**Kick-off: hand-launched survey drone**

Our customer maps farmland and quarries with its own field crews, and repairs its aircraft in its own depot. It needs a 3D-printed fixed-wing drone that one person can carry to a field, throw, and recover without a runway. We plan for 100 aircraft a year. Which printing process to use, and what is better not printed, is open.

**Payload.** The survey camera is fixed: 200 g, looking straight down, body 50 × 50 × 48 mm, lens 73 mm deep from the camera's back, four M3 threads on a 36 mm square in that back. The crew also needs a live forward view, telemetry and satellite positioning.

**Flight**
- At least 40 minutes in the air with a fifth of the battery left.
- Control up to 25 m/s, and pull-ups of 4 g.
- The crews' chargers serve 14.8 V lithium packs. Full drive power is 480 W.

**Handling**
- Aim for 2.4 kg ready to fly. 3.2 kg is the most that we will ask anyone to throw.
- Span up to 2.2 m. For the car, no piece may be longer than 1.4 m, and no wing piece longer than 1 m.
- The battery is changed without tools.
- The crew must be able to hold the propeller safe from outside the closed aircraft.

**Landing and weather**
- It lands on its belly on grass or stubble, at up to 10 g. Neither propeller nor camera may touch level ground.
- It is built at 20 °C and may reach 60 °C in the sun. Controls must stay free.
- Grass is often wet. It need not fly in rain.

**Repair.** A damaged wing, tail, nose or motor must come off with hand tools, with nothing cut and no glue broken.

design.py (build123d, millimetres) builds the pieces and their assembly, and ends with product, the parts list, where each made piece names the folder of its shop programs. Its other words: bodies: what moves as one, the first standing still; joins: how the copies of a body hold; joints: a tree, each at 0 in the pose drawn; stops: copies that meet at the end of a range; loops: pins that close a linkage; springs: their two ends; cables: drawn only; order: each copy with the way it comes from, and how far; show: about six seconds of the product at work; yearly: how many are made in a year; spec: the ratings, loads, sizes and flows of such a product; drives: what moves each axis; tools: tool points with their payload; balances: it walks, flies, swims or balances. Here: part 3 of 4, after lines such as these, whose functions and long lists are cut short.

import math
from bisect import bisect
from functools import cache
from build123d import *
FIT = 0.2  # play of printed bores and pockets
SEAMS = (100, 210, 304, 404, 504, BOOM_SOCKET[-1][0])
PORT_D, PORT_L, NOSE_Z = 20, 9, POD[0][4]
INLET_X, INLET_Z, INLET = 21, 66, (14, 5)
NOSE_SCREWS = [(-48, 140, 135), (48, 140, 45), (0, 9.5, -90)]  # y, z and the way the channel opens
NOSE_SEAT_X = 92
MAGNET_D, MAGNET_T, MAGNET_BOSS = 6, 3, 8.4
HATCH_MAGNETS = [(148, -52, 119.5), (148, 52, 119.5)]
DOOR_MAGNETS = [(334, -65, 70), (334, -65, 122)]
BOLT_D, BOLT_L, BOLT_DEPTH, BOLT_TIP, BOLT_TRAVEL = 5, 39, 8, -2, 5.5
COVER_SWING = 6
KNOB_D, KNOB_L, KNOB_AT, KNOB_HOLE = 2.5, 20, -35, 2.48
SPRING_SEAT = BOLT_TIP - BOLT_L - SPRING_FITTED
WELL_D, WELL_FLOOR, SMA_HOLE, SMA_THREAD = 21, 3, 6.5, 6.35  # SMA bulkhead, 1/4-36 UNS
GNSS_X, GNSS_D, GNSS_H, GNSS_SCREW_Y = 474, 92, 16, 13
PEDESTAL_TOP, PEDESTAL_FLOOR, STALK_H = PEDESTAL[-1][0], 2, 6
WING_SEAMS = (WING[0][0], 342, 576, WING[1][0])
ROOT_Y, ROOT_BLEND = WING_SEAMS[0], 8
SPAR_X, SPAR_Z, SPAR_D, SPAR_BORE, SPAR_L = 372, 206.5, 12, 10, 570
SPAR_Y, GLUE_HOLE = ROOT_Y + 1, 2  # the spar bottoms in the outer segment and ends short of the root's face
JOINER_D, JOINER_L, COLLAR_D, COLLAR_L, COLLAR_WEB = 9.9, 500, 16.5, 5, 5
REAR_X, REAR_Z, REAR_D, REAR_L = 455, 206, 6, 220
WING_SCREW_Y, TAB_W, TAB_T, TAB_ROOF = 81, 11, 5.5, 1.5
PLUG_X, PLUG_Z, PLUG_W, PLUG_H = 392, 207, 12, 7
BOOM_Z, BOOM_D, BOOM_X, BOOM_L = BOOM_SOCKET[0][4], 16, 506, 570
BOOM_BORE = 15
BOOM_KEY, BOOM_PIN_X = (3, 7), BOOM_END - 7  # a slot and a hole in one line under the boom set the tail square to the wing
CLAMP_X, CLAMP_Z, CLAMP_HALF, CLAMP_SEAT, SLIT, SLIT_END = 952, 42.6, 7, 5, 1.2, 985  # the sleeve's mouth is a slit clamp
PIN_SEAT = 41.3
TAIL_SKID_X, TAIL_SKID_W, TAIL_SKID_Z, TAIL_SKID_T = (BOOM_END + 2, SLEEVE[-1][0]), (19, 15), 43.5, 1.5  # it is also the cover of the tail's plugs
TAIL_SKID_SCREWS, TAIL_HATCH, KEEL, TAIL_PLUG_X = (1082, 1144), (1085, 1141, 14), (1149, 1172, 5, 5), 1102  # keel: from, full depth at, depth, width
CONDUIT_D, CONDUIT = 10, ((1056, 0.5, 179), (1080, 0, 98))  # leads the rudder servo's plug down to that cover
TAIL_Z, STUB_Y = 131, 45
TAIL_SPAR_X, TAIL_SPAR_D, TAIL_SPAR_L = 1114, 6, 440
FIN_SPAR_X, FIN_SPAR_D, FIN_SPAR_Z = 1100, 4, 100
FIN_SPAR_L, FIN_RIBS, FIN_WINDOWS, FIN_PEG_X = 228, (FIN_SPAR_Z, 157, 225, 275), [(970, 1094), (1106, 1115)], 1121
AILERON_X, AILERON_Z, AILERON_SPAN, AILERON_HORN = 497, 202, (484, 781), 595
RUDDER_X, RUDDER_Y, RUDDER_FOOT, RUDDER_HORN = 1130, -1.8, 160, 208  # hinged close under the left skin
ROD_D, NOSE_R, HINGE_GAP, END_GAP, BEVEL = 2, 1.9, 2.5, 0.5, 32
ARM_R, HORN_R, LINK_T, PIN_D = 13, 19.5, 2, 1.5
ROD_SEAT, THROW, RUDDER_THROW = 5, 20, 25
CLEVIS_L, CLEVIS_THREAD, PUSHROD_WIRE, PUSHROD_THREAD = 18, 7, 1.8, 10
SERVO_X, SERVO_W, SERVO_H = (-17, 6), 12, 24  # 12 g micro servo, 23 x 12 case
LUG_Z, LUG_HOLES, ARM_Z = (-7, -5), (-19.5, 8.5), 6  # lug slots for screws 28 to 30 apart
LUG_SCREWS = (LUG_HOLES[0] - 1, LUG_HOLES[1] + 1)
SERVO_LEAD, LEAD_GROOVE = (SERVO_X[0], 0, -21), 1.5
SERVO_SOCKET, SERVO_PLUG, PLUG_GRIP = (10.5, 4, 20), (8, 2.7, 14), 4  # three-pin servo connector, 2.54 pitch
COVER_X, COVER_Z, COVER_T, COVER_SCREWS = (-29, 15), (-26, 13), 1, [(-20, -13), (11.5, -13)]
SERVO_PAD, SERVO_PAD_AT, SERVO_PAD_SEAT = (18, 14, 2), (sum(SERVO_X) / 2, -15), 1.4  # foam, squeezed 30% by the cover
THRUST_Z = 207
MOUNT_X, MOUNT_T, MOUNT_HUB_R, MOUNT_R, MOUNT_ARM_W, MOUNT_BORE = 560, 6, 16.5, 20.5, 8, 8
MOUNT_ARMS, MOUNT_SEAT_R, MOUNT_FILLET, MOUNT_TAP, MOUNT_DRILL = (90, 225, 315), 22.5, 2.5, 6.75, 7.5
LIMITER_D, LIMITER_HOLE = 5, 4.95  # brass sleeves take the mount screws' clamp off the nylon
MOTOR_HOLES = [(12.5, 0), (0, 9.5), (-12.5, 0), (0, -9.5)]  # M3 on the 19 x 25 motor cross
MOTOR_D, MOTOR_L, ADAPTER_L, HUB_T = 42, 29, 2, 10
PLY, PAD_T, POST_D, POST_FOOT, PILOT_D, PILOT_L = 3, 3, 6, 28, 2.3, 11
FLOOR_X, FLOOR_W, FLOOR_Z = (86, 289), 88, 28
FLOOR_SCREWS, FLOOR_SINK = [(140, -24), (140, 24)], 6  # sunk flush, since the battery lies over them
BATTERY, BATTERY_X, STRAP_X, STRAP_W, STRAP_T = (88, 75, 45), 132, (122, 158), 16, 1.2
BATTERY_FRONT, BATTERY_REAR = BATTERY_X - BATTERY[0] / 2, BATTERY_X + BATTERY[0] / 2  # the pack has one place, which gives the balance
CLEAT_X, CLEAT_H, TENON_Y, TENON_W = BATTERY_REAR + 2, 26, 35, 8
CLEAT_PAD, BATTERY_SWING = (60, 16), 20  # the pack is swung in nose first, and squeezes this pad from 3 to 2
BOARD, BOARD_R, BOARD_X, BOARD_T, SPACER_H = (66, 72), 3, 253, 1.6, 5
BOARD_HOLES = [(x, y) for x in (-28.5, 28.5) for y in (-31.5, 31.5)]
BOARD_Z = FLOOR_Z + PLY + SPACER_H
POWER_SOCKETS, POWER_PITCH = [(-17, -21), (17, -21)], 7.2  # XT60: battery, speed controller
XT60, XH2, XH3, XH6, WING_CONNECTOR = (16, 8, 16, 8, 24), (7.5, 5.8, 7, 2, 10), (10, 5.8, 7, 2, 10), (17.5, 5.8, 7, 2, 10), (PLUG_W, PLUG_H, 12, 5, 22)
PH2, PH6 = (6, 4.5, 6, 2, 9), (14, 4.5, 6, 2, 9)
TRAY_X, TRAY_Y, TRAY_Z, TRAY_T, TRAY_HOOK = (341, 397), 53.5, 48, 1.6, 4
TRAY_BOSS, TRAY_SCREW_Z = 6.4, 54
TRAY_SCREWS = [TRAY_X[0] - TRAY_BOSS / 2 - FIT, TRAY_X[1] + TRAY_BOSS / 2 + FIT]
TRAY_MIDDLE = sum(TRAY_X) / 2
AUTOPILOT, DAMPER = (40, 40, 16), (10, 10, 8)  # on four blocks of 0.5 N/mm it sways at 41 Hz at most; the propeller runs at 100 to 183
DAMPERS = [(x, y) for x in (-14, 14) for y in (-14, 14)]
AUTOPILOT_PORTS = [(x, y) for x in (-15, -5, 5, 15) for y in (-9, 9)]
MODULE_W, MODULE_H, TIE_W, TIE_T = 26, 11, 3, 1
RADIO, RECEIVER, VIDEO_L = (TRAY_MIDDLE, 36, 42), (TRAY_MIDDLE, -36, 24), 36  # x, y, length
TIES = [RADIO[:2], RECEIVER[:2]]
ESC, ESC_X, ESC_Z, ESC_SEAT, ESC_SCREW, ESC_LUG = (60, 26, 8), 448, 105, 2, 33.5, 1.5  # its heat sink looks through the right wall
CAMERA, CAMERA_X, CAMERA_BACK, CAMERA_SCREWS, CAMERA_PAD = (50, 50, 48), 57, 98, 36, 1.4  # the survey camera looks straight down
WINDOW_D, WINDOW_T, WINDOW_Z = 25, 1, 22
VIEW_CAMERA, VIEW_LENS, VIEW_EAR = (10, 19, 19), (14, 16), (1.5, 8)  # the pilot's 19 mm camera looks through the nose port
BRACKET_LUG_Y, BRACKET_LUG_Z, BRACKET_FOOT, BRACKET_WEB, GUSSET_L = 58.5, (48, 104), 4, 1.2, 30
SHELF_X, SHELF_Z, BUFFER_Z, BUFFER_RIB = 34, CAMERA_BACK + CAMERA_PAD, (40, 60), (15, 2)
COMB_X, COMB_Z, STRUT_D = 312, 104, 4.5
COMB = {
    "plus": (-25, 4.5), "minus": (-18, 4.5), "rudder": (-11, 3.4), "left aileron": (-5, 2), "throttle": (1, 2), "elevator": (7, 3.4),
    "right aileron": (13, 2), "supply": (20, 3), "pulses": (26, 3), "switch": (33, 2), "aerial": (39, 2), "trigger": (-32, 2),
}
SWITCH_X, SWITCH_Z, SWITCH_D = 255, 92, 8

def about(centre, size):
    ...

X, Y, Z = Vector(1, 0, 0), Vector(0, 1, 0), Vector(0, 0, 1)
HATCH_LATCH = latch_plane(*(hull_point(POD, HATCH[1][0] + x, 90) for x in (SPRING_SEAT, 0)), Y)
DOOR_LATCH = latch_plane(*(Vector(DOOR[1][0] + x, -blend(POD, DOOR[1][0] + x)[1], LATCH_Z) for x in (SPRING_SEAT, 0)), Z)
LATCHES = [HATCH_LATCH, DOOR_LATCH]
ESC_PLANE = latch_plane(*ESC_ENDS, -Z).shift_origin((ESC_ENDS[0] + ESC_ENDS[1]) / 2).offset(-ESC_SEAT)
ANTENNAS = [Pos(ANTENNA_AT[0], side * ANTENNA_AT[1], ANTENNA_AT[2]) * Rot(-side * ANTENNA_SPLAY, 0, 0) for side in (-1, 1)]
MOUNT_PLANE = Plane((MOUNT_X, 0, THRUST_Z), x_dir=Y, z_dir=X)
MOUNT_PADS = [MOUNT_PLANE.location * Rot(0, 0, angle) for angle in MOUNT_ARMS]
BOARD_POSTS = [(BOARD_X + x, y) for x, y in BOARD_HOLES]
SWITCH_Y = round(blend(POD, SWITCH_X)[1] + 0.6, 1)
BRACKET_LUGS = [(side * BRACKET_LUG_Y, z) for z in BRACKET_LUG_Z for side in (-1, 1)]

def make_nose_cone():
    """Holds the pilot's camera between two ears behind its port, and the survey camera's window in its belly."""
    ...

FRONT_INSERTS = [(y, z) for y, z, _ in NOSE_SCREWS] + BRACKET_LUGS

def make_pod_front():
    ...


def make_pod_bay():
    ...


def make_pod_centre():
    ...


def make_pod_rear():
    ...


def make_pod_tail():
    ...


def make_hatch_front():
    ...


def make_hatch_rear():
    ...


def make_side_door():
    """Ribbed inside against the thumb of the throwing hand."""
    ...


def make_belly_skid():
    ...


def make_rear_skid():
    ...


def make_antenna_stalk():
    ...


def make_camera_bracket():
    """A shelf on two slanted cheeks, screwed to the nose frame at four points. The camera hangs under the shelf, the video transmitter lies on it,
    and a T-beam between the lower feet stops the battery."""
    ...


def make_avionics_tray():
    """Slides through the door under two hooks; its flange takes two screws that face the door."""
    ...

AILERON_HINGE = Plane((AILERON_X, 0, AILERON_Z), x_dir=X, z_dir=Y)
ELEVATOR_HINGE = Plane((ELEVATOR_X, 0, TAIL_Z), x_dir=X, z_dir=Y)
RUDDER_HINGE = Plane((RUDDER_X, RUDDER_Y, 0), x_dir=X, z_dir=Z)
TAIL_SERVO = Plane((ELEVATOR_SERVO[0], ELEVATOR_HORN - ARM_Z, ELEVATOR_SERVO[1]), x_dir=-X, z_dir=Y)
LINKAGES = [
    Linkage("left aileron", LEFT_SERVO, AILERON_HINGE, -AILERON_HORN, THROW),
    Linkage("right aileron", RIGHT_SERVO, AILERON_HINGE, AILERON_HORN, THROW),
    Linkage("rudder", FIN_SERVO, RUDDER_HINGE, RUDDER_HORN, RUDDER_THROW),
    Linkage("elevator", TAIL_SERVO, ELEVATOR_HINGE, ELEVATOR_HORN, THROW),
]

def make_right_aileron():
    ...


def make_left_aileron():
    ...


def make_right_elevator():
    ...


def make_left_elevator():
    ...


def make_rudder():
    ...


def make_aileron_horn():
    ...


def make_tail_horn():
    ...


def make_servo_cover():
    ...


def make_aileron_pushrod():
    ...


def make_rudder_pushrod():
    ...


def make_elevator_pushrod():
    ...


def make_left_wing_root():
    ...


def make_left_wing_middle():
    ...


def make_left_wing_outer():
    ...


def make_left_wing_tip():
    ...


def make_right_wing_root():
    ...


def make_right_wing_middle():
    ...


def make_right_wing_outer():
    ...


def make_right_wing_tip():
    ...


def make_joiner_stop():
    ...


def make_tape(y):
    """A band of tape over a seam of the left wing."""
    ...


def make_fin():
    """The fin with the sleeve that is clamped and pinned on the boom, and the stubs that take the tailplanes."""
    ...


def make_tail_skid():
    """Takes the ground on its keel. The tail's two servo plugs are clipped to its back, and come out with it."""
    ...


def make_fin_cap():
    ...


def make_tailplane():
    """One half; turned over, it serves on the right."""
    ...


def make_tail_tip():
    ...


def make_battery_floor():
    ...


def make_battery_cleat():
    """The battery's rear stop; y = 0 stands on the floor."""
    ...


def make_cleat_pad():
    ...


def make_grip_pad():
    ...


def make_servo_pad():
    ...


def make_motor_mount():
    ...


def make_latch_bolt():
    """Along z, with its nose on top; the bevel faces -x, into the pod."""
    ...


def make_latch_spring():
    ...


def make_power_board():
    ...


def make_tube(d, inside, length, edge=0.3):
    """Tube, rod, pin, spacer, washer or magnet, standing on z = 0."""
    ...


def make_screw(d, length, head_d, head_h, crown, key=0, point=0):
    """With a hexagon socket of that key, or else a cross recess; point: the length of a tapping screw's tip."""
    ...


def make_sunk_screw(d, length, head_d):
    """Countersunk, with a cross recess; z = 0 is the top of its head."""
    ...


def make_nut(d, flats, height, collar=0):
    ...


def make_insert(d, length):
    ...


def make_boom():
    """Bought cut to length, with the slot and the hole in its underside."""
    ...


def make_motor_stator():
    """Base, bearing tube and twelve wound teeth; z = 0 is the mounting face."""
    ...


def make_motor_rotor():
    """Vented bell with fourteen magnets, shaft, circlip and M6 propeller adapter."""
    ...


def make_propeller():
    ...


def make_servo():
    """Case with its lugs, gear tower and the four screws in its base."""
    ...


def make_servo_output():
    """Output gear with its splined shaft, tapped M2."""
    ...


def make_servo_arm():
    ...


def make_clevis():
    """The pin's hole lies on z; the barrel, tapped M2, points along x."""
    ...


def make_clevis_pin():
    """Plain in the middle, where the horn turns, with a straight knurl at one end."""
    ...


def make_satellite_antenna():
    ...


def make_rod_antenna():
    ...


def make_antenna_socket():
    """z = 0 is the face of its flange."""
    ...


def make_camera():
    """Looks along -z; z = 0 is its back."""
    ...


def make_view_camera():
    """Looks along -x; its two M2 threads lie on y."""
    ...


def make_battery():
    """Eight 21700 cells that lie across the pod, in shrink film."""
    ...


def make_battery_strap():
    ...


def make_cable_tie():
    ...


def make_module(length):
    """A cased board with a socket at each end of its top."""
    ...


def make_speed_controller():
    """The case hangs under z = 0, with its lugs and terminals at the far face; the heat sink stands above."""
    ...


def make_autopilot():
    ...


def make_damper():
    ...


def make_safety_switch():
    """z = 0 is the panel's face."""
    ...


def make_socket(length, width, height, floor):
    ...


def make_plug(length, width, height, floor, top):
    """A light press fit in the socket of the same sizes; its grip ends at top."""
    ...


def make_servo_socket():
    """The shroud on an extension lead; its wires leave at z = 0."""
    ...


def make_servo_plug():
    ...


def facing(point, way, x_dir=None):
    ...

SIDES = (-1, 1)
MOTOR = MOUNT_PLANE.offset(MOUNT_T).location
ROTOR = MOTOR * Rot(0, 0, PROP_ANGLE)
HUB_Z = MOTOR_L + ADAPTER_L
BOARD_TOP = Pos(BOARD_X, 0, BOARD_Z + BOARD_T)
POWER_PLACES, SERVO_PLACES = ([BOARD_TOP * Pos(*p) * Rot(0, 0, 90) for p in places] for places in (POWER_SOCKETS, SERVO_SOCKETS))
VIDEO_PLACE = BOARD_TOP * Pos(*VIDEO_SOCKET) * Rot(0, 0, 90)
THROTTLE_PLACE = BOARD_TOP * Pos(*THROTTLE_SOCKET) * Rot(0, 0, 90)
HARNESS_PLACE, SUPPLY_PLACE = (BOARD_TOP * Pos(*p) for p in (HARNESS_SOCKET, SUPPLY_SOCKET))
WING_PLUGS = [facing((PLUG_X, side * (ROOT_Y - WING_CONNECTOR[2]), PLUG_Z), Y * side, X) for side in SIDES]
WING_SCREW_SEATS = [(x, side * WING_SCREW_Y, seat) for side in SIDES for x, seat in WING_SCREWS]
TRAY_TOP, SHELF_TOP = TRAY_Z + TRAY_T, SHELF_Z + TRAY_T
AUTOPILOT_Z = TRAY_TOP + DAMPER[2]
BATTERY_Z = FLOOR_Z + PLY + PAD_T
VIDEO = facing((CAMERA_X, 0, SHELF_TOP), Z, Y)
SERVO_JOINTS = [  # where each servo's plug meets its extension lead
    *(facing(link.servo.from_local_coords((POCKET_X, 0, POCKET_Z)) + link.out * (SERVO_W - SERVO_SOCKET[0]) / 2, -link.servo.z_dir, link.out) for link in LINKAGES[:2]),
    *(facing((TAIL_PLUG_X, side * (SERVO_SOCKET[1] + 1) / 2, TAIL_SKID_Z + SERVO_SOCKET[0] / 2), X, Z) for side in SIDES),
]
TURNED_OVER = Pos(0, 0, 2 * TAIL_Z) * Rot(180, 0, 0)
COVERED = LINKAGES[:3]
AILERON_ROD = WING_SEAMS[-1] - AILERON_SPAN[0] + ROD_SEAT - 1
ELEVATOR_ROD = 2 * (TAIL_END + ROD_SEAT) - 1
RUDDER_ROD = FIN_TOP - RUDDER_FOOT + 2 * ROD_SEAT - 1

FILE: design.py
if __name__ == "__main__":
    tailplane, tail_tip, servo, output, arm, clevis = make_tailplane(), make_tail_tip(), make_servo(), make_servo_output(), make_servo_arm(), make_clevis()

    aileron_horn, tail_horn, servo_cover, aileron_pushrod = make_aileron_horn(), make_tail_horn(), make_servo_cover(), make_aileron_pushrod()
    spar, aileron_rod, limiter = make_tube(SPAR_D, SPAR_BORE, SPAR_L), make_tube(ROD_D, 0, AILERON_ROD), make_tube(LIMITER_D, 3.2, MOUNT_SEAT_R - MOUNT_R, 0.1)
    bolt, spring, knob, magnet = make_latch_bolt(), make_latch_spring(), make_tube(KNOB_D, 0, KNOB_L), make_tube(MAGNET_D, 0, MAGNET_T, 0.2)
    antenna, antenna_socket, antenna_nut = make_rod_antenna(), make_antenna_socket(), make_nut(SMA_THREAD, 8, 2)
    damper, tie, strap, spacer, pin = make_damper(), make_cable_tie(), make_battery_strap(), make_tube(6, 3.2, SPACER_H, 0), make_clevis_pin()
    m3_insert, short_insert, m4_insert, m2_nut = make_insert(3, 6), make_insert(3, 4), make_insert(4, 4), make_nut(2, 4, 1.6)
    m2x4, m3x6, m3x8, m4x6 = make_screw(2, 4, 4, 1.6, 0.8), make_screw(3, 6, 5.7, 1.65, 1.3, 2), make_screw(3, 8, 5.7, 1.65, 1.3, 2), make_screw(4, 6, 7.6, 2.2, 1.8, 2.5)
    m3x10, m3x12, m3x14 = (make_screw(3, length, 5.5, 3, 0.3, 2.5) for length in (10, 12, 14))
    short_screw, servo_screw = (make_screw(2.2, length, 4.2, 1.8, 0.7, point=1.8) for length in (6.5, 9.5))
    tray_screw, board_screw = (make_screw(2.9, length, 5.5, 2.4, 1, point=2.3) for length in (9.5, 19))
    floor_screw, servo_pad, servo_socket, servo_plug = make_sunk_screw(3, 12, FLOOR_SINK), make_servo_pad(), make_servo_socket(), make_servo_plug()
    power_socket, lead_socket, wing_socket = (make_socket(*size[:4]) for size in (XT60, XH3, WING_CONNECTOR))
    power_plug, lead_plug, wing_plug = (make_plug(*size) for size in (XT60, XH3, WING_CONNECTOR))
    assembly = Compound(children=[
        make_pod_centre(),  # Pod centre-1
        make_pod_bay(),  # Pod bay-1
        make_pod_front(),  # Pod front-1
        make_pod_rear(),  # Pod rear-1
        make_pod_tail(),  # Pod tail-1
        make_nose_cone(),  # Nose cone-1
        Pos(CAMERA_X, 0, WINDOW_Z) * make_tube(WINDOW_D, 0, WINDOW_T, 0.1),  # Camera window-1
        Pos(INLET_X, 0, NOSE_Z) * make_view_camera(),  # Pilot camera-1
        *[facing((INLET_X, side * (VIEW_CAMERA[1] / 2 + VIEW_EAR[0]), NOSE_Z), Y * side) * m2x4 for side in SIDES],  # Ear screw
        make_belly_skid(),  # Belly skid-1
        make_rear_skid(),  # Rear skid-1
        *[facing((SEAMS[0], y, z), -X) * m3_insert for y, z in FRONT_INSERTS],  # Frame insert
        *[facing((NOSE_SEAT_X, y, z), -X) * m3x14 for y, z, _ in NOSE_SCREWS],  # Nose screw
        make_hatch_front(),  # Hatch front-1
        make_hatch_rear(),  # Hatch rear-1
        make_side_door(),  # Side door-1
        *[facing(p, way) * magnet for places, way in ((HATCH_MAGNETS, -Z), (DOOR_MAGNETS, Y), (HATCH_MAGNETS, Z), (DOOR_MAGNETS, -Y)) for p in places],  # Magnet
        *[latch.location * facing((BOLT_TIP - BOLT_L, 0, -BOLT_DEPTH), X, Z) * bolt for latch in LATCHES],  # Latch bolt
        *[latch.location * Pos(KNOB_AT, 0, -BOLT_DEPTH - 2) * knob for latch in LATCHES],  # Latch knob
        *[latch.location * facing((SPRING_SEAT, 0, -BOLT_DEPTH), X) * spring for latch in LATCHES],  # Latch spring
        *[place * Pos(0, 0, -WELL_FLOOR) * antenna_socket for place in ANTENNAS],  # Antenna socket
        *[place * antenna_nut for place in ANTENNAS],  # Antenna nut
        *[place * Pos(0, 0, 2) * antenna for place in ANTENNAS],  # Rod antenna
        Pos(GNSS_X, 0, PEDESTAL_TOP) * make_antenna_stalk(),  # Antenna stalk-1
        Pos(GNSS_X, 0, PEDESTAL_TOP + STALK_H) * make_satellite_antenna(),  # Satellite antenna-1
        *[facing((GNSS_X, side * GNSS_SCREW_Y, PEDESTAL_TOP - PEDESTAL_FLOOR), -Z) * m3x12 for side in SIDES],  # Stalk screw
        facing((SWITCH_X, SWITCH_Y, SWITCH_Z), Y) * make_safety_switch(),  # Safety switch-1
        facing((SWITCH_X, SWITCH_Y - 2.5, SWITCH_Z), -Y) * make_nut(SWITCH_D, 13, 4),  # Switch nut-1
        MOUNT_PLANE.location * make_motor_mount(),  # Motor mount-1
        *[pad * facing((MOUNT_R, 0, MOUNT_T / 2), X) * limiter for pad in MOUNT_PADS],  # Mount sleeve
        *[pad * facing((MOUNT_SEAT_R, 0, MOUNT_T / 2), X) * m3x8 for pad in MOUNT_PADS],  # Mount screw
        *[MOUNT_PLANE.location * facing((x, y, 0), -Z) * m3x10 for x, y in MOTOR_HOLES],  # Motor screw
        MOTOR * make_motor_stator(),  # Motor stator-1
        ROTOR * make_motor_rotor(),  # Motor rotor-1
        ROTOR * Pos(0, 0, HUB_Z) * make_propeller(),  # Propeller-1
        ROTOR * Pos(0, 0, HUB_Z + HUB_T) * make_tube(12, 6.4, 1.6, 0),  # Propeller washer-1
        ROTOR * Pos(0, 0, HUB_Z + HUB_T + 1.6) * make_nut(6, 10, 5.2, 1.8),  # Propeller nut-1
        Pos(0, 0, FLOOR_Z) * make_battery_floor(),  # Battery floor-1
        Pos(BATTERY_X, 0, FLOOR_Z + PLY) * make_grip_pad(),  # Grip pad-1
        facing((CLEAT_X, 0, FLOOR_Z + PLY), X, Y) * make_battery_cleat(),  # Battery cleat-1
        facing((CLEAT_X, 0, FLOOR_Z + PLY + CLEAT_H - CLEAT_PAD[1] / 2), -X, Y) * make_cleat_pad(),  # Cleat pad-1
        Pos(BATTERY_X, 0, BATTERY_Z) * make_battery(),  # Battery-1
        *[Pos(x, 0, FLOOR_Z) * strap for x in STRAP_X],  # Battery strap
        *[Pos(x, y, FLOOR_Z + PLY) * floor_screw for x, y in FLOOR_SCREWS],  # Floor screw
        *[facing((x, -TRAY_Y - TRAY_T, TRAY_SCREW_Z), -Y) * tray_screw for x in TRAY_SCREWS],  # Tray screw
        *[Pos(x, y, FLOOR_Z + PLY) * spacer for x, y in BOARD_POSTS],  # Board spacer
        Pos(BOARD_X, 0, BOARD_Z) * make_power_board(),  # Power board-1
        *[BOARD_TOP * Pos(x, y) * board_screw for x, y in BOARD_HOLES],  # Board screw
        *[place * power_socket for place in POWER_PLACES],  # Power socket
        *[place * power_plug for place in POWER_PLACES],  # Power plug
        *[place * lead_socket for place in SERVO_PLACES],  # Lead socket
        *[place * lead_plug for place in SERVO_PLACES],  # Lead plug
        VIDEO_PLACE * make_socket(*XH2[:4]),  # Video socket-1
        VIDEO_PLACE * make_plug(*XH2),  # Video plug-1
        THROTTLE_PLACE * make_socket(*PH2[:4]),  # Throttle socket-1
        THROTTLE_PLACE * make_plug(*PH2),  # Throttle plug-1
        HARNESS_PLACE * make_socket(*XH6[:4]),  # Harness socket-1
        HARNESS_PLACE * make_plug(*XH6),  # Harness plug-1
        SUPPLY_PLACE * make_socket(*PH6[:4]),  # Supply socket-1
        SUPPLY_PLACE * make_plug(*PH6),  # Supply plug-1
        make_avionics_tray(),  # Avionics tray-1
        *[Pos(TRAY_MIDDLE + x, y, TRAY_TOP) * damper for x, y in DAMPERS],  # Damper
        Pos(TRAY_MIDDLE, 0, AUTOPILOT_Z) * make_autopilot(),  # Flight controller-1
        ESC_PLANE.location * make_speed_controller(),  # Speed controller-1
        *[ESC_PLANE.location * facing((side * ESC_SCREW, 0, -ESC[2]), -Z) * short_screw for side in SIDES],  # Controller screw
        Pos(*RADIO[:2], TRAY_TOP) * make_module(RADIO[2]),  # Telemetry radio-1
        Pos(*RECEIVER[:2], TRAY_TOP) * make_module(RECEIVER[2]),  # Receiver-1
        VIDEO * make_module(VIDEO_L),  # Video transmitter-1
        *[place * tie for place in (*(Pos(x, y, TRAY_Z) for x, y in TIES), VIDEO * Pos(0, 0, -TRAY_T))],  # Cable tie
        make_camera_bracket(),  # Camera bracket-1
        Pos(CAMERA_X, 0, CAMERA_BACK) * make_camera(),  # Camera-1
        *[Pos(x, y, SHELF_TOP) * m3x8 for x in about(CAMERA_X, CAMERA_SCREWS) for y in about(0, CAMERA_SCREWS)],  # Camera screw
        *[facing((SEAMS[0] - BRACKET_FOOT, y, z), -X) * m3x8 for y, z in BRACKET_LUGS],  # Bracket screw
        make_left_wing_root(),  # Left wing root-1
        make_left_wing_middle(),  # Left wing middle-1
        make_left_wing_outer(),  # Left wing outer-1
        make_left_wing_tip(),  # Left wing tip-1
        make_right_wing_root(),  # Right wing root-1
        make_right_wing_middle(),  # Right wing middle-1
        make_right_wing_outer(),  # Right wing outer-1
        make_right_wing_tip(),  # Right wing tip-1
        make_tape(WING_SEAMS[1]),  # Inner tape-1
        make_tape(WING_SEAMS[3]),  # Outer tape-1
        *[facing((SPAR_X, side * SPAR_Y, SPAR_Z), Y * side) * spar for side in SIDES],  # Wing spar
        facing((SPAR_X, FIT / 2 - ROOT_Y, SPAR_Z), Y) * make_joiner_stop(),  # Joiner stop-1
        facing((SPAR_X, -JOINER_L / 2, SPAR_Z), Y) * make_tube(JOINER_D, 8, JOINER_L),  # Main joiner-1
        facing((REAR_X, -REAR_L / 2, REAR_Z), Y) * make_tube(REAR_D, 4, REAR_L),  # Rear joiner-1
        *[Pos(x, y, seat - TAB_ROOF) * m4_insert for x, y, seat in WING_SCREW_SEATS],  # Wing insert
        *[Pos(*p) * m4x6 for p in WING_SCREW_SEATS],  # Wing screw
        *[place * wing_socket for place in WING_PLUGS],  # Wing socket
        *[place * wing_plug for place in WING_PLUGS],  # Wing plug
        AILERON_HINGE.location * make_left_aileron(),  # Left aileron-1
        AILERON_HINGE.location * make_right_aileron(),  # Right aileron-1
        *[facing((AILERON_X, side * (WING_SEAMS[-1] - 0.5), AILERON_Z), Y * -side) * aileron_rod for side in SIDES],  # Aileron hinge rod
        facing((BOOM_X, 0, BOOM_Z), X, -Z) * make_boom(),  # Boom-1
        make_fin(),  # Fin-1
        *[facing(p, way) * short_insert for p, way in (((CLAMP_X, -CLAMP_HALF, CLAMP_Z), -Y), ((BOOM_PIN_X, 0, PIN_SEAT), -Z))],  # Tail insert
        facing((CLAMP_X, CLAMP_SEAT, CLAMP_Z), Y) * make_screw(3, 12, 5.7, 1.65, 1.3, 2),  # Clamp screw-1
        facing((BOOM_PIN_X, 0, PIN_SEAT), -Z) * m3x6,  # Boom screw-1
        make_tail_skid(),  # Tail skid-1
        *[facing((x, 0, TAIL_SKID_Z - TAIL_SKID_T), -Z) * short_screw for x in TAIL_SKID_SCREWS],  # Skid screw
        make_fin_cap(),  # Fin cap-1
        Pos(FIN_SPAR_X, 0, FIN_SPAR_Z) * make_tube(FIN_SPAR_D, FIN_SPAR_D - 1, FIN_SPAR_L, 0.2),  # Fin spar-1
        *[place * tailplane for place in (Pos(), TURNED_OVER)],  # Tailplane
        *[place * tail_tip for place in (Pos(), TURNED_OVER)],  # Tail tip
        facing((TAIL_SPAR_X, -TAIL_SPAR_L / 2, TAIL_Z), Y) * make_tube(TAIL_SPAR_D, TAIL_SPAR_D - 1, TAIL_SPAR_L, 0.2),  # Tail spar-1
        ELEVATOR_HINGE.location * make_left_elevator(),  # Left elevator-1
        ELEVATOR_HINGE.location * make_right_elevator(),  # Right elevator-1
        ELEVATOR_HINGE.offset(-ELEVATOR_ROD / 2).location * make_tube(ROD_D, 0, ELEVATOR_ROD),  # Elevator hinge rod-1
        RUDDER_HINGE.location * make_rudder(),  # Rudder-1
        RUDDER_HINGE.offset(RUDDER_FOOT - ROD_SEAT + 0.5).location * make_tube(ROD_D, 0, RUDDER_ROD),  # Rudder hinge rod-1
        *[link.servo.location * servo for link in LINKAGES],  # Servo
        *[link.arm.location * output for link in LINKAGES],  # Servo output
        *[link.arm.location * arm for link in LINKAGES],  # Servo arm
        *[link.arm.offset(ARM_Z + LINK_T / 2).location * m2x4 for link in LINKAGES],  # Arm screw
        *[facing(link.servo.from_local_coords((SERVO_PAD_AT[0], 0, SERVO_PAD_AT[1])) - link.out * (SERVO_W / 2 + SERVO_PAD_SEAT), link.out, X) * servo_pad for link in COVERED],  # Servo pad
        *[link.cover * servo_cover for link in COVERED],  # Servo cover
        *[facing((link.cover * Pos(x, 0, z)).position + link.out * COVER_T / 2, link.out) * servo_screw for link in COVERED for x, z in COVER_SCREWS],  # Servo screw
        *[TAIL_SERVO.location * Pos(x, 0, LUG_Z[1]) * servo_screw for x in LUG_SCREWS],  # Servo screw
        *[place * servo_socket for place in SERVO_JOINTS],  # Servo socket
        *[place * servo_plug for place in SERVO_JOINTS],  # Servo plug
        *[link.horn.location * aileron_horn for link in LINKAGES[:2]],  # Aileron horn
        *[link.horn.location * tail_horn for link in LINKAGES[2:]],  # Tail horn
        *[place * clevis for link in LINKAGES for place in link.clevises],  # Clevis
        *[place * Pos(0, 0, -2.5) * pin for link in LINKAGES for place in link.clevises],  # Clevis pin
        *[place * facing((CLEVIS_L, 0, 0), X) * m2_nut for link in LINKAGES for place in link.clevises],  # Lock nut
        *[link.rod * aileron_pushrod for link in LINKAGES[:2]],  # Aileron pushrod
        LINKAGES[2].rod * make_rudder_pushrod(),  # Rudder pushrod-1
        LINKAGES[3].rod * make_elevator_pushrod(),  # Elevator pushrod-1
    ])


# ================================================================ the product
# The shells are blasted and dyed after sintering; the colour stands here, not as a step
PALE, GREY, DARK, BLACK, OLIVE = "#c6cbd6 plastic", "#9a9ea6 plastic", "#48484c plastic", "#25282e plastic", "#505c4c plastic"
PRINTED = {
    GREY: ["Pod front", "Pod bay", "Pod centre", "Pod tail"],
    DARK: ["Pod rear", "Side door", "Fin cap", "Belly skid", "Rear skid", "Tail skid", "Camera bracket", "Avionics tray", "Aileron horn", "Tail horn", "Joiner stop"],
    BLACK: ["Nose cone", "Hatch front", "Hatch rear", "Antenna stalk"],
    OLIVE: ["Fin", "Rudder"],
    PALE: [f"{side} {piece}" for side in ("Left", "Right") for piece in ("wing root", "wing middle", "wing outer", "wing tip", "aileron", "elevator")] + ["Tailplane", "Tail tip", "Servo cover"],
}


def made(name, material, finish, **more):
    return {name: {"folder": name.lower().replace(" ", "_"), "material": material, "finish": finish, **more}}


def unit(name, grams, finish="black plastic", **more):
    return {"bought": name, "grams": grams, "finish": finish, **more}


def carbon(d, inside, length):
    grams = round(math.pi / 4 * (d * d - inside * inside) * length * 0.00155, 1)
    return unit(f"carbon fibre tube {d:g} x {inside:g} x {length:g}" if inside else f"carbon fibre rod {d:g} x {length:g}", grams, "#1c1e22 plastic", material="carbon fibre")


def thread(d, pitch, start, end, male=False):
    return {"male": male, "d": d, "pitch": pitch, "from": list(start), "to": list(end)}


def m3_holes(places, start, end):
    return [thread(3, 0.5, (x, y, start), (x, y, end)) for x, y in places]


def copies(name, *numbers):
    return [f"{name}-{n}" for n in numbers]


def put(names, way=None, travel=20, **more):
    step = {"put": [names] if isinstance(names, str) else names, **more}
    return step if way is None else {**step, "from": list(way), "travel": travel}


MOTOR_NAME = "brushless outrunner motor 3510, 900 rpm/V, 14.8 V 480 W, with M6 propeller adapter"
SERVO_NAME = "digital metal-gear micro servo 12 g, 5 V, 0.35 N m"
SMA_PITCH = 0.706
PIECES = {
    **{name: made(name, "PA12", finish)[name] for finish, names in PRINTED.items() for name in names},
    **made("Battery floor", "plywood", "plywood"),
    **made("Battery cleat", "plywood", "plywood"),
    **made("Cleat pad", "foam", "black foam"),
    **made("Grip pad", "foam", "black foam"),
    **made("Servo pad", "foam", "black foam"),
    **made("Motor mount", "aluminium 6061-T6", "aluminium"),
    **made("Latch bolt", "aluminium 7075-T6", "aluminium"),
    **made("Latch spring", "stainless steel 304", "stainless steel"),
    **made("Power board", "FR4", "green plastic"),
    **{name: made(name, "stainless steel 304", "stainless steel", threads=[thread(2, 0.4, (0, 0, z), (0, 0, z + PUSHROD_THREAD), True) for z in (0, link.pushrod - PUSHROD_THREAD)])[name] for name, link in zip(("Aileron pushrod", "Rudder pushrod", "Elevator pushrod"), LINKAGES[1:])},
    "Wing spar": carbon(SPAR_D, SPAR_BORE, SPAR_L),
    "Main joiner": carbon(JOINER_D, 8, JOINER_L),
    "Rear joiner": carbon(REAR_D, 4, REAR_L),
    "Boom": {**carbon(BOOM_D, BOOM_BORE, BOOM_L), "bought": f"carbon fibre tube {BOOM_D} x {BOOM_BORE} x {BOOM_L}, slotted and drilled"},
    "Fin spar": carbon(FIN_SPAR_D, FIN_SPAR_D - 1, FIN_SPAR_L),
    "Tail spar": carbon(TAIL_SPAR_D, TAIL_SPAR_D - 1, TAIL_SPAR_L),
    "Aileron hinge rod": carbon(ROD_D, 0, AILERON_ROD),
    "Elevator hinge rod": carbon(ROD_D, 0, ELEVATOR_ROD),
    "Rudder hinge rod": carbon(ROD_D, 0, RUDDER_ROD),
    "Inner tape": unit("PVC adhesive tape 24 x 480", 2.5, "#4a4f5c plastic", material="PVC", flexible=True),
    "Outer tape": unit("PVC adhesive tape 24 x 460", 2.5, "#4a4f5c plastic", material="PVC", flexible=True),
    "Motor stator": unit(MOTOR_NAME, 66, "copper", threads=m3_holes(MOTOR_HOLES, 0, 5.5)),
    "Motor rotor": unit(MOTOR_NAME, 52, "#33363c paint", threads=[thread(6, 1, (0, 0, HUB_Z + 8), (0, 0, HUB_Z + 20), True)]),
    "Propeller": unit("pusher propeller 10 x 6, glass-filled nylon", 15, "#33363c plastic", material="PA6-GF30"),
    "Servo": unit(SERVO_NAME, 10.5),
    "Servo output": unit(SERVO_NAME, 1.5, "brass", threads=[thread(2, 0.4, (0, 0, ARM_Z), (0, 0, ARM_Z - 5))]),
    "Servo arm": unit("servo arm 13 mm, splined", 0.3, "white plastic", material="PA6"),
    "Clevis": unit("nylon clevis M2", 0.3, material="PA6", threads=[thread(2, 0.4, (CLEVIS_L, 0, 0), (CLEVIS_L - CLEVIS_THREAD - 2, 0, 0))]),
    "Clevis pin": unit("knurled stainless pin 1.5 x 5", 0.07, "stainless steel", material="stainless steel 304"),
    "Latch knob": unit("hardened dowel pin ISO 8734 2.5 m6 x 20", 0.8, "stainless steel", material="stainless steel 420"),
    "Battery": unit("lithium-ion battery pack 4S2P 21700, 14.8 V 8.2 Ah 60 A, with protection board and thermistor", 590, "#2a58a8 plastic"),
    "Battery strap": unit("hook-and-loop strap 16 x 300", 4, "black fabric", material="fabric", flexible=True),
    "Cable tie": unit("nylon cable tie 3 x 100", 0.3, "white plastic", material="PA6", flexible=True),
    "Flight controller": unit("flight controller with gyroscopes, barometer and buzzer, 5 V 2 W", 30, "#d8dade plastic"),
    "Damper": unit("self-adhesive polyurethane foam damper 10 x 10 x 8, 0.5 N/mm", 0.2, "black foam", material="foam"),
    "Speed controller": unit("brushless speed controller 14.8 V 50 A, with finned heat sink", 42, "#33363c paint"),
    "Telemetry radio": unit("telemetry radio 915 MHz, 5 V 1 W", 14),
    "Receiver": unit("control receiver 2.4 GHz with built-in antenna, 5 V 0.3 W", 5),
    "Video transmitter": unit("video transmitter 5.8 GHz, 14.8 V 4 W", 16, "aluminium"),
    "Camera": unit("survey camera module with lens, trigger input and exposure feedback, 14.8 V 3 W", 200, "#16181c paint", threads=m3_holes([(x, y) for x in about(0, CAMERA_SCREWS) for y in about(0, CAMERA_SCREWS)], 0, -6)),
    "Pilot camera": unit("video camera 19 mm, 14.8 V 1 W", 6, threads=[thread(2, 0.4, (0, side * VIEW_CAMERA[1] / 2, 0), (0, side * (VIEW_CAMERA[1] / 2 - 3.5), 0)) for side in SIDES]),
    "Camera window": unit("coated glass window 25 x 1", 1.2, "clear", material="glass"),
    "Mount sleeve": unit("brass spacer 5 x 3.2 x 2", 0.2, "brass", material="brass C360"),
    "Satellite antenna": unit("GNSS receiver with patch antenna and compass, 5 V 1 W", 50, "#5c68ac plastic", threads=m3_holes([(0, side * GNSS_SCREW_Y) for side in SIDES], 0, 6)),
    "Rod antenna": unit("flexible rod antenna for 915 MHz and 5.8 GHz, SMA", 15, "#2c2e33 plastic", threads=[thread(SMA_THREAD, SMA_PITCH, (0, 0, 0), (0, 0, 9))]),
    "Antenna socket": unit("SMA bulkhead socket", 3, "brass", threads=[thread(SMA_THREAD, SMA_PITCH, (0, 0, 0), (0, 0, 11), True)]),
    "Antenna nut": unit("SMA nut 1/4-36", 0.4, "brass", threads=[thread(SMA_THREAD, SMA_PITCH, (0, 0, 0), (0, 0, 2))]),
    "Safety switch": unit("illuminated push switch 8 mm, 5 V", 3, "red plastic", threads=[thread(SWITCH_D, 0.75, (0, 0, 0), (0, 0, -14), True)]),
    # The battery's pair and the speed controller's have opposite genders, so no live pin is bare; both are drawn alike
    "Power socket": unit("XT60 board socket 60 A", 3.5, "yellow plastic"),
    "Power plug": unit("XT60 plug 60 A", 3.5, "yellow plastic"),
    "Lead socket": unit("JST XH board socket, 3 pins, 3 A", 0.3, "white plastic"),
    "Lead plug": unit("JST XH plug, 3 pins, 3 A", 0.3, "white plastic"),
    "Video socket": unit("JST XH board socket, 2 pins, 3 A", 0.2, "white plastic"),
    "Video plug": unit("JST XH plug, 2 pins, 3 A", 0.2, "white plastic"),
    "Harness socket": unit("JST XH board socket, 6 pins, 3 A", 0.6, "white plastic"),
    "Harness plug": unit("JST XH plug, 6 pins, 3 A", 0.6, "white plastic"),
    "Throttle socket": unit("JST PH board socket, 2 pins, 2 A", 0.1, "white plastic"),
    "Throttle plug": unit("JST PH plug, 2 pins, 2 A", 0.1, "white plastic"),
    "Supply socket": unit("JST PH board socket, 6 pins, 2 A", 0.3, "white plastic"),
    "Supply plug": unit("JST PH plug, 6 pins, 2 A", 0.3, "white plastic"),
    "Servo socket": unit("servo extension socket, 3 pins, 3 A", 0.6),
    "Servo plug": unit("servo plug, 3 pins, 3 A", 0.3),
    "Wing socket": unit("keyed panel socket, 3 pins, 3 A", 1, "green plastic"),
    "Wing plug": unit("keyed panel plug, 3 pins, 3 A", 1, "green plastic"),
    "Board spacer": unit("nylon spacer 6 x 3.2 x 5", 0.1, "white plastic", material="PA6"),
    # Machine screws are bought with a nylon locking patch; the list names only their standard sizes
    **{name: {"bought": size} for name, size in {
        "Frame insert": "INSERT M3x6", "Tail insert": "INSERT M3x4", "Wing insert": "INSERT M4x4", "Magnet": "MAGNET 6x3",
        "Nose screw": "ISO4762 M3x14", "Stalk screw": "ISO4762 M3x12", "Motor screw": "ISO4762 M3x10", "Mount screw": "ISO7380 M3x8", "Camera screw": "ISO7380 M3x8",
        "Bracket screw": "ISO7380 M3x8", "Clamp screw": "ISO7380 M3x12", "Boom screw": "ISO7380 M3x6", "Wing screw": "ISO7380 M4x6", "Arm screw": "ISO7045 M2x4", "Ear screw": "ISO7045 M2x4",
        "Servo screw": "TAPPING 2.2x9.5", "Skid screw": "TAPPING 2.2x6.5", "Controller screw": "TAPPING 2.2x6.5",
        "Floor screw": "WOOD 3x12", "Tray screw": "TAPPING 2.9x9.5", "Board screw": "TAPPING 2.9x19", "Lock nut": "ISO4032 M2", "Propeller washer": "ISO7089 M6", "Propeller nut": "ISO7040 M6", "Switch nut": "ISO4035 M8x0.75",
    }.items()},
}
PIECES["Motor mount"]["threads"] = [thread(3, 0.5, *((Rot(0, 0, angle) * Pos(r, 0, MOUNT_T / 2)).position for r in (MOUNT_R, MOUNT_R - MOUNT_TAP))) for angle in MOUNT_ARMS]

SURFACES = [["Left aileron-1", "Aileron horn-1"], ["Right aileron-1", "Aileron horn-2"], ["Rudder-1", "Tail horn-1"], ["Right elevator-1", "Tail horn-2", "Left elevator-1"]]
PUSHRODS = ["Aileron pushrod-1", "Aileron pushrod-2", "Rudder pushrod-1", "Elevator pushrod-1"]
COVERS = ["Hatch rear-1", "Side door-1"]
FRAME_INSERTS = copies("Frame insert", *range(1, len(FRONT_INSERTS) + 1))
BODIES = {"frame": ["Pod centre-1"], "rotor": ["Motor rotor-1", "Propeller-1", "Propeller washer-1", "Propeller nut-1"]}
JOINTS = [{"name": "propeller", "type": "hinge", "on": "frame", "moves": "rotor", "at": list(MOTOR.position), "axis": [-1, 0, 0]}]
DRIVES = [{"joint": "propeller", "by": ["Motor stator-1", "Motor rotor-1"], "rated": 0.3, "peak": 0.35, "speed": 66000}]  # 11,000 rpm
LOOPS, STOPS, SPRINGS = [], [], []
JOINS = [
    *([a, b, "glue"] for a, b in (
        ("Pod front-1", "Pod bay-1"), ("Pod bay-1", "Pod centre-1"), ("Pod centre-1", "Pod rear-1"), ("Pod rear-1", "Pod tail-1"),
        *(("Belly skid-1", f"Pod {part}-1") for part in ("front", "bay")), ("Rear skid-1", "Pod centre-1"),
        ("Hatch front-1", "Hatch rear-1"), ("Grip pad-1", "Battery floor-1"), ("Battery cleat-1", "Battery floor-1"), ("Cleat pad-1", "Battery cleat-1"), ("Boom-1", "Pod tail-1"), ("Fin spar-1", "Fin-1"), ("Fin cap-1", "Fin-1"),
        ("Tail spar-1", "Fin-1"), ("Left elevator-1", "Right elevator-1"), ("Rudder hinge rod-1", "Fin-1"), ("Rudder hinge rod-1", "Fin cap-1"),
        ("Elevator hinge rod-1", "Tail tip-1"),  # its other end slides in the right tip, so the tailplane may grow in the sun
        ("Joiner stop-1", "Main joiner-1"), ("Rear joiner-1", "Pod rear-1"), ("Camera window-1", "Nose cone-1"), *((damper, part) for damper in copies("Damper", 1, 2, 3, 4) for part in ("Avionics tray-1", "Flight controller-1")),
        ("Inner tape-1", "Left wing root-1"), ("Inner tape-1", "Left wing middle-1"), ("Outer tape-1", "Left wing outer-1"), ("Outer tape-1", "Left wing tip-1"),
        ("Servo pad-1", "Left wing outer-1"), ("Servo pad-2", "Right wing outer-1"), ("Servo pad-3", "Fin-1"),
    )),
    # The inserts are knurled and melted in with an iron
    *([insert, "Pod front-1", "press"] for insert in FRAME_INSERTS),
    *([insert, "Fin-1", "press"] for insert in copies("Tail insert", 1, 2)),
    *([f"Wing insert-{n}", "Pod centre-1" if n % 2 else "Pod rear-1", "press"] for n in (1, 2, 3, 4)),
    *([sleeve, "Pod tail-1", "press"] for sleeve in copies("Mount sleeve", 1, 2, 3)),
    ["Fin-1", "Boom-1", "clamp"],
    *([f"Servo plug-{n}", f"Servo socket-{n}", "press"] for n in (1, 2, 3, 4)),
    *([socket, "Tail skid-1", "snap"] for socket in copies("Servo socket", 3, 4)),
    *([f"Magnet-{n + 1}", ("Pod front-1", "Pod centre-1", "Hatch front-1", "Side door-1")[n // 2], "glue"] for n in range(8)),
    *([f"Magnet-{n}", f"Magnet-{n + 4}", "magnet"] for n in (1, 2, 3, 4)),
    # The straps close by hook and loop, the ties by their ratchets
    *([strap, "Battery-1", "tie"] for strap in copies("Battery strap", 1, 2)),
    *([strap, "Battery floor-1", "tie"] for strap in copies("Battery strap", 1, 2)),
    *([f"Cable tie-{n}", f"{name}-1", "tie"] for n, module in enumerate(("Telemetry radio", "Receiver", "Video transmitter"), 1) for name in (module, "Avionics tray" if n < 3 else "Camera bracket")),
]
SOCKETS = [*copies("Power socket", 1, 2), *copies("Lead socket", 1, 2, 3, 4), *(f"{kind} socket-1" for kind in ("Video", "Throttle", "Harness", "Supply"))]
PLUGS = [name.replace("socket", "plug") for name in SOCKETS]
for socket, plug in zip(SOCKETS, PLUGS):
    JOINS += [[socket, "Power board-1", "solder"], [plug, socket, "press"]]  # plugs hold by their contacts and latch ramps, and pull out by hand

# The glued tips and the fin's cap lock the hinge rods in. Each wing comes off with two screws, and the whole tail slides off the boom once its skid, clamp and pin are undone
for n, (side, latch) in enumerate(zip(("Left", "Right"), LATCHES), 1):
    root, middle, outer, tip = (f"{side} wing {part}-1" for part in ("root", "middle", "outer", "tip"))
    JOINS += [[a, b, "glue"] for a, b in (
        (root, middle), (middle, outer), (outer, tip), *((f"Wing spar-{n}", part) for part in (root, middle, outer)),
        (f"Aileron hinge rod-{n}", middle), (f"Aileron hinge rod-{n}", outer), (f"Wing plug-{n}", root), (f"Wing socket-{n}", "Pod centre-1"),
        (f"Tailplane-{n}", "Fin-1"), (f"Tailplane-{n}", "Tail spar-1"), (f"Tail tip-{n}", f"Tailplane-{n}"),
    )]
    name = ("hatch latch", "door latch")[n - 1]
    BODIES[name] = [f"Latch bolt-{n}", f"Latch knob-{n}"]
    JOINS.append([f"Latch knob-{n}", f"Latch bolt-{n}", "press"])
    JOINTS.append({"name": name, "type": "slide", "on": "frame", "moves": name, "at": list(latch.from_local_coords((KNOB_AT, 0, -BOLT_DEPTH))), "axis": list(-latch.x_dir), "range": [0, BOLT_TRAVEL]})
    STOPS += [{"joint": name, "at": at, "between": [f"Latch knob-{n}", COVERS[n - 1]]} for at in (0, BOLT_TRAVEL)]
    SPRINGS.append({"copy": f"Latch spring-{n}", **{end: [body, list(latch.from_local_coords((x, 0, -BOLT_DEPTH)))] for end, body, x in (("from", "frame", SPRING_SEAT), ("to", name, BOLT_TIP - BOLT_L))}})
for n, (link, surface, pushrod_copy) in enumerate(zip(LINKAGES, SURFACES, PUSHRODS), 1):
    name, axis, ends = link.name, list(link.axis), (2 * n - 1, 2 * n)
    BODIES |= {name: surface, f"{name} arm": [f"Servo output-{n}", f"Servo arm-{n}", f"Arm screw-{n}"], f"{name} rod": [pushrod_copy, *copies("Clevis", *ends), *copies("Clevis pin", *ends), *copies("Lock nut", *ends)]}
    JOINS += [[surface[1], surface[0], "glue"], [f"Servo arm-{n}", f"Servo output-{n}", "press"], *([f"Clevis pin-{k}", f"Clevis-{k}", "press"] for k in ends)]
    JOINTS += [
        {"name": f"{name} servo", "type": "hinge", "on": "frame", "moves": f"{name} arm", "at": list(link.servo.origin), "axis": axis, "range": [link.servo_angle(-link.throw), link.servo_angle(link.throw)]},
        {"name": f"{name} rod", "type": "hinge", "on": f"{name} arm", "moves": f"{name} rod", "at": list(link.pins[0]), "axis": axis},
        {"name": name, "type": "hinge", "on": "frame", "moves": name, "at": list(link.horn.origin), "axis": axis},
    ]
    LOOPS.append({"between": [f"{name} rod", name], "at": list(link.pins[1]), "axis": axis})
    DRIVES.append({"joint": f"{name} servo", "by": [f"Servo-{n}", f"Servo output-{n}"], "rated": 0.25, "peak": 0.35, "speed": 430})


# ---------------------------------------------------------------- order of assembly
def linkage_steps(n):
    """Horn, servo, cover, pushrod and pins of one control surface."""
    link, ends = LINKAGES[n - 1], (2 * n - 1, 2 * n)
    shaft, along = link.servo.z_dir, (link.pins[1] - link.pins[0]).normalized()
    way_in = link.out if link in COVERED else shaft
    return [
        {"group": f"{link.name} servo", "steps": [put([f"Servo-{n}", f"Servo output-{n}"]), put(f"Servo arm-{n}", shaft), put(f"Arm screw-{n}", shaft)]},
        *([put(f"Servo pad-{n}", way_in)] if link in COVERED else []),
        put(f"@{link.name} servo", way_in, 40),
        *([{"group": f"{link.name} plug", "steps": [put(f"Servo socket-{n}"), put(f"Servo plug-{n}", -shaft)]}, put(f"@{link.name} plug", way_in)] if link in LINKAGES[:2] else []),
        *([put(f"Servo cover-{n}", way_in)] if link in COVERED else []),
        put(copies("Servo screw", *ends), way_in),
        put(SURFACES[n - 1][1], link.out),
        {"group": f"{link.name} link", "steps": [put(PUSHRODS[n - 1]), *(put(f"{name}-{k}", way) for k, way in zip(ends, (-along, along)) for name in ("Lock nut", "Clevis"))]},
        put(f"@{link.name} link", link.out),
        put(copies("Clevis pin", *ends), shaft, 8),
    ]


def wing_steps(n):
    """The extension lead is drawn in from the servo's pocket, segment by segment; its contacts click into the wing plug last."""
    side, out = ("Left", "Right")[n - 1], Y * SIDES[n - 1]
    steps = [
        put(f"{side} wing outer-1"), put(f"Wing spar-{n}", -out, 80), put(f"{side} wing middle-1", -out, 510), put(f"{side} wing root-1", -out, 280),
        put(f"Wing plug-{n}", -out), put(f"{side} aileron-1", X, 50), put(f"Aileron hinge rod-{n}", out, AILERON_ROD + 10),
        put(f"{side} wing tip-1", out), *linkage_steps(n),
        *([put(["Inner tape-1", "Outer tape-1"], in_place="wound")] if side == "Left" else []),
    ]
    return [{"group": f"{side} wing", "steps": steps}, put(f"@{side} wing", out, JOINER_L / 2)]


def latch_steps(n):
    latch = LATCHES[n - 1]
    return [put(f"Latch spring-{n}", latch.x_dir, 70), put(f"Latch bolt-{n}", latch.x_dir, 50), put(f"Latch knob-{n}", latch.z_dir)]


def hooked_in(group, latch, way):
    """A cover goes on bolt first, and swings shut onto its magnets."""
    swing = {"at": list(latch.from_local_coords((0, 0, -1))), "axis": list(latch.y_dir), "angle": COVER_SWING}
    along = latch.x_dir.rotate(Axis((0, 0, 0), latch.y_dir), COVER_SWING)
    return put(group, turn=swing, path=[list(along * -6), list(way)])


ORDER = [
    put("Pod centre-1"), put(copies("Magnet", 3, 4), -Y), put("Wing socket-1", -Y), put("Wing socket-2", Y),
    put("Pod bay-1", -X), put("Safety switch-1", Y), put("Switch nut-1", -Y),
    put("Pod front-1", -X), put(FRAME_INSERTS, -X), put(copies("Magnet", 1, 2), Z),
    put("Pod rear-1", X), put(copies("Wing insert", 1, 2, 3, 4), Z),
    put("Antenna stalk-1", Z), put("Satellite antenna-1", Z), put(copies("Stalk screw", 1, 2), -Z),
    put("Pod tail-1", X), put(["Belly skid-1", "Rear skid-1"], -Z), put("Boom-1", X, 120),
    {"group": "tail", "steps": [
        put("Fin-1"), put("Tail insert-1", -Y), put("Tail insert-2", -Z), put("Fin spar-1", Z, FIN_SPAR_L + 10), put("Rudder-1", X, 50), put("Rudder hinge rod-1", Z, RUDDER_ROD + 10), put("Fin cap-1", Z),
        put("Tail spar-1", Y, 280), put("Tailplane-1", -Y, 190), put("Tailplane-2", Y, 190),
        {"group": "elevator", "steps": [put("Right elevator-1"), put("Left elevator-1", -Y)]},
        put("@elevator", X, 40), put("Elevator hinge rod-1", Y, ELEVATOR_ROD + 10), put("Tail tip-1", -Y), put("Tail tip-2", Y),
        *linkage_steps(3), *linkage_steps(4),
    ]},
    put("@tail", X, 150), put("Boom screw-1", -Z), put("Clamp screw-1", Y),
    # The two extension leads hang out of the boom, and are plugged to the servos' leads under the open sleeve
    {"group": "skid", "steps": [put("Tail skid-1"), put(copies("Servo socket", 3, 4), Z), put(copies("Servo plug", 3, 4), X)]},
    put("@skid", -Z), put(copies("Skid screw", 1, 2), -Z),
    {"group": "motor", "steps": [put(["Motor stator-1", "Motor rotor-1"]), put("Motor mount-1", -X), put(copies("Motor screw", 1, 2, 3, 4), -X)]},
    put("@motor", X, 40),
    *(put(f"Mount {part}-{n}", Plane(pad).x_dir) for part in ("sleeve", "screw") for n, pad in enumerate(MOUNT_PADS, 1)),
    put("Speed controller-1", -ESC_PLANE.z_dir, 150), put(copies("Controller screw", 1, 2), -ESC_PLANE.z_dir, 150),
    put("Battery floor-1", -X, 210), put(copies("Floor screw", 1, 2), Z), put("Grip pad-1", path=[[0, 0, 4], [-120, 0, 0]]),
    {"group": "cleat", "steps": [put("Battery cleat-1"), put("Cleat pad-1", -X)]}, put("@cleat", Z, 190), put(copies("Board spacer", 1, 2, 3, 4), Z, 190),
    {"group": "board", "steps": [put("Power board-1"), put(SOCKETS, Z)]},
    put("@board", Z, 190), put(copies("Board screw", 1, 2, 3, 4), Z),
    {"group": "avionics", "steps": [
        put("Avionics tray-1"), put(copies("Damper", 1, 2, 3, 4), Z), put("Flight controller-1", Z),
        put(["Telemetry radio-1", "Receiver-1"], Z), put(copies("Cable tie", 1, 2), in_place="tied"),
    ]},
    put("@avionics", path=[[0, -5, 0], [0, 0, 5.5], [0, -130, 0]]), put(copies("Tray screw", 1, 2), -Y, 40),
    {"group": "camera", "steps": [put("Camera bracket-1"), put("Video transmitter-1", Z), put("Cable tie-3", in_place="tied"), put("Camera-1", -X, 60), put(copies("Camera screw", 1, 2, 3, 4), Z)]},
    put("@camera", -X, 30), put(copies("Bracket screw", 1, 2, 3, 4), -X),
    {"group": "nose", "steps": [
        put("Nose cone-1"), put("Camera window-1", path=[[0, 0, 3], [60, 0, 0]]), put("Pilot camera-1", X, 100), put("Ear screw-1", -Y, 40), put("Ear screw-2", Y, 40),
    ]},
    put("@nose", -X, 110), put(copies("Nose screw", 1, 2, 3), -X),
    {"group": "joiner", "steps": [put("Main joiner-1"), put("Joiner stop-1", -Y, 190)]},
    put("@joiner", -Y, 440), put("Rear joiner-1", -Y, 230), *wing_steps(1), *wing_steps(2), put(copies("Wing screw", 1, 2, 3, 4), Z),
    put("Battery-1", turn={"at": [BATTERY_FRONT, 0, BUFFER_Z[1]], "axis": list(-Y), "angle": BATTERY_SWING}, path=[list(X.rotate(Axis.Y, -BATTERY_SWING) * 50), [0, 0, 160]]),
    put(copies("Battery strap", 1, 2), in_place="threaded"), put(PLUGS, Z),
    {"group": "hatch", "steps": [
        put("Hatch rear-1"), *latch_steps(1), put("Hatch front-1", -X), put(copies("Magnet", 5, 6), -Z),
        *(put(f"{name}-{n}", Plane(place).z_dir * way) for n, place in enumerate(ANTENNAS, 1) for name, way in (("Antenna socket", -1), ("Antenna nut", 1), ("Rod antenna", 1))),
    ]},
    hooked_in("@hatch", HATCH_LATCH, Z * 120),
    {"group": "door", "steps": [put("Side door-1"), *latch_steps(2), put(copies("Magnet", 7, 8), Y)]},
    hooked_in("@door", DOOR_LATCH, Y * -60),
    put("Propeller-1", X, 30), put("Propeller washer-1", X), put("Propeller nut-1", X),
]


# ---------------------------------------------------------------- wiring
def cable(d, finish, *corners):
    """Runs straight from corner to corner and rounds each of them."""
    corners = [Vector(c) for c in corners]
    ways = [(b - a).normalized() for a, b in zip(corners, corners[1:])]
    points = [(corners[0], ways[0])]
    for corner, before, after in zip(corners[1:], ways, ways[1:]):
        lead = 3.6 * d * math.tan(math.radians(before.get_angle(after)) / 2)
        points += [(corner - before * lead, before), (corner + after * lead, after)]
    points.append((corners[-1], ways[-1]))
    return {"d": d, "finish": finish, "through": [["frame", [round(v, 1) for v in point], [round(v, 3) for v in way]] for point, way in points]}


def combed(start, slot):
    """Up from a plug on the board and aft through its slot in the comb."""
    return [start, (start.X, start.Y, COMB_Z), *through_comb(slot)]


def through_comb(slot):
    return [(x, COMB[slot][0], COMB_Z) for x in about(COMB_X, 20)]


def down_to(end, height):
    return [(end.X, end.Y, height), end]


def servo_lead(across, *corners):
    """Ground, supply and pulse wire, side by side."""
    return [cable(SERVO_WIRE, colour, *(Vector(c) + across * SERVO_WIRE * k for c in corners)) for k, colour in zip((-1, 0, 1), ("brown rubber", "red rubber", SIGNAL))]


def top_of(place, height, along=0):
    return (place * Pos(along, 0, height)).position


def module_port(module, end, across=0):
    return Vector(module[0] + end * (module[2] / 2 - 5), module[1] + across, TRAY_TOP + MODULE_H + 1)


def into_controller(end, across, reach):
    """Square onto one of the speed controller's two terminal blocks."""
    return [ESC_PLANE.from_local_coords((end * (ESC[0] / 2 - 7), across, -ESC[2] - 1 - out)) for out in (reach, 0)]


PORTS = [Vector(TRAY_MIDDLE + x, y, AUTOPILOT_Z + AUTOPILOT[2] + 2) for x, y in AUTOPILOT_PORTS]
LEADS = dict(zip(("rudder", "left aileron", "elevator", "right aileron"), (top_of(place, XH3[4]) for place in SERVO_PLACES)))
COAX = [[top_of(place, -WELL_FLOOR - 12), top_of(place, -36)] for place in ANTENNAS]
SERVO_ENDS = [link.servo.from_local_coords(SERVO_LEAD) for link in LINKAGES]
PLUG_ENDS = [top_of(place, SERVO_SOCKET[2] + PLUG_GRIP) for place in SERVO_JOINTS]
VIDEO_Z, CAMERA_REAR = SHELF_TOP + MODULE_H / 2, CAMERA_X + CAMERA[0] / 2
VIDEO_ENDS = [[(CAMERA_X, side * y, VIDEO_Z) for y in (32, VIDEO_L / 2)] for side in SIDES]
SIGNAL, SHIELDED = "orange rubber", "black rubber"
POWER_WIRE, PHASE_WIRE, SERVO_WIRE = COMB["plus"][1], 3.5, 1.1

# Supply rails and what hangs on them:
#   14.8 V, 32 A peak   battery (its protection board cuts a short) > XT60 J1 > shunt > XT60 J2 > speed controller (50 A) in 12 AWG silicone wire > motor in 14 AWG
#   14.8 V, 3 A         fuse F2 (5 A) > both regulators, the voltage divider and the video fuse
#   14.8 V, 0.6 A       fuse F1 > J5 > video transmitter > pilot's camera and survey camera
#   5 V, 5 A, servos    regulator U2 > a self-resetting fuse for each servo > J3 rudder, J7 elevator (both through the boom), J6 and J8 ailerons (through the wing plugs); 1 A each at stall
#   5 V, 1 A, avionics  regulator U3 > J9 > flight controller > satellite antenna, receiver and telemetry radio, each on its own port
# J9 also brings the pack's voltage and the motor's current to the flight controller; J10 takes its five pulse outputs to the servo sockets and, by J4, to the speed controller.
# The flight controller fires the survey camera by position, and logs its exposure signal against the satellite fix; one port is spare.
# The safety switch inhibits all five outputs; the battery plug isolates everything. Each servo has its own driver and potentiometer; the motor has no sensor or brake.
# The phase leads have bullet plugs at the speed controller, and are drawn as one run; signal leads of several cores are drawn as one round cable
CABLES = []
for side, slot, colour in zip(SIDES, ("plus", "minus"), ("red rubber", "black rubber")):
    battery_pole, motor_pole = (top_of(place, XT60[4], side * POWER_PITCH / 2) for place in POWER_PLACES)
    terminal = into_controller(-1, side * 2.5 - 3, 60)
    CABLES += [
        cable(POWER_WIRE, colour, (BATTERY_REAR, battery_pole.Y, BATTERY_Z + 30), (188, battery_pole.Y, BATTERY_Z + 30), (208, battery_pole.Y, 85), *down_to(battery_pole, 85)),
        cable(POWER_WIRE, colour, *combed(motor_pole, slot), (350, COMB[slot][0], terminal[0].Z), *terminal),
    ]
for across, colour in zip((-4.7, 0, 4.7), ("red rubber", "black rubber", "blue rubber")):
    level = THRUST_Z - 19
    CABLES.append(cable(PHASE_WIRE, colour, *reversed(into_controller(1, across, 22 + across)), (535, -across, level), (MOUNT_X + MOUNT_T, -across, level)))
for side, link, place, joint, plug_end, end in zip(SIDES, LINKAGES, WING_PLUGS, SERVO_JOINTS, PLUG_ENDS, SERVO_ENDS):
    CABLES += [
        cable(2, SIGNAL, *combed(LEADS[link.name], link.name), (PLUG_X, side * 25, 160), (PLUG_X, side * 25, PLUG_Z), place.position),
        *servo_lead(Z, top_of(place, WING_CONNECTOR[4]), (PLUG_X, side * 530, PLUG_Z), top_of(joint, -30), joint.position),
        *servo_lead(Z, plug_end, (plug_end.X, end.Y, end.Z), end),
    ]
for side, name, joint, plug_end, end, rest in zip(SIDES, ("rudder", "elevator"), SERVO_JOINTS[2:], PLUG_ENDS[2:], SERVO_ENDS[2:], (
    [(1090, -2, 62), CONDUIT[1], (1055, 1, 172), SERVO_ENDS[2] - X * 4],
    [(1100, 2, 62), SERVO_ENDS[3] + X * 12],
)):
    CABLES += [
        *servo_lead(Y, *combed(LEADS[name], name), (360, side * 2.5, 124), (496, side * 2, 124), (496, side * 2, BOOM_Z), (1086, side * 2, BOOM_Z), top_of(joint, -6), joint.position),
        *servo_lead(Y, plug_end, plug_end + X * 8, (plug_end.X + 8, plug_end.Y, 62), *rest, end),
    ]
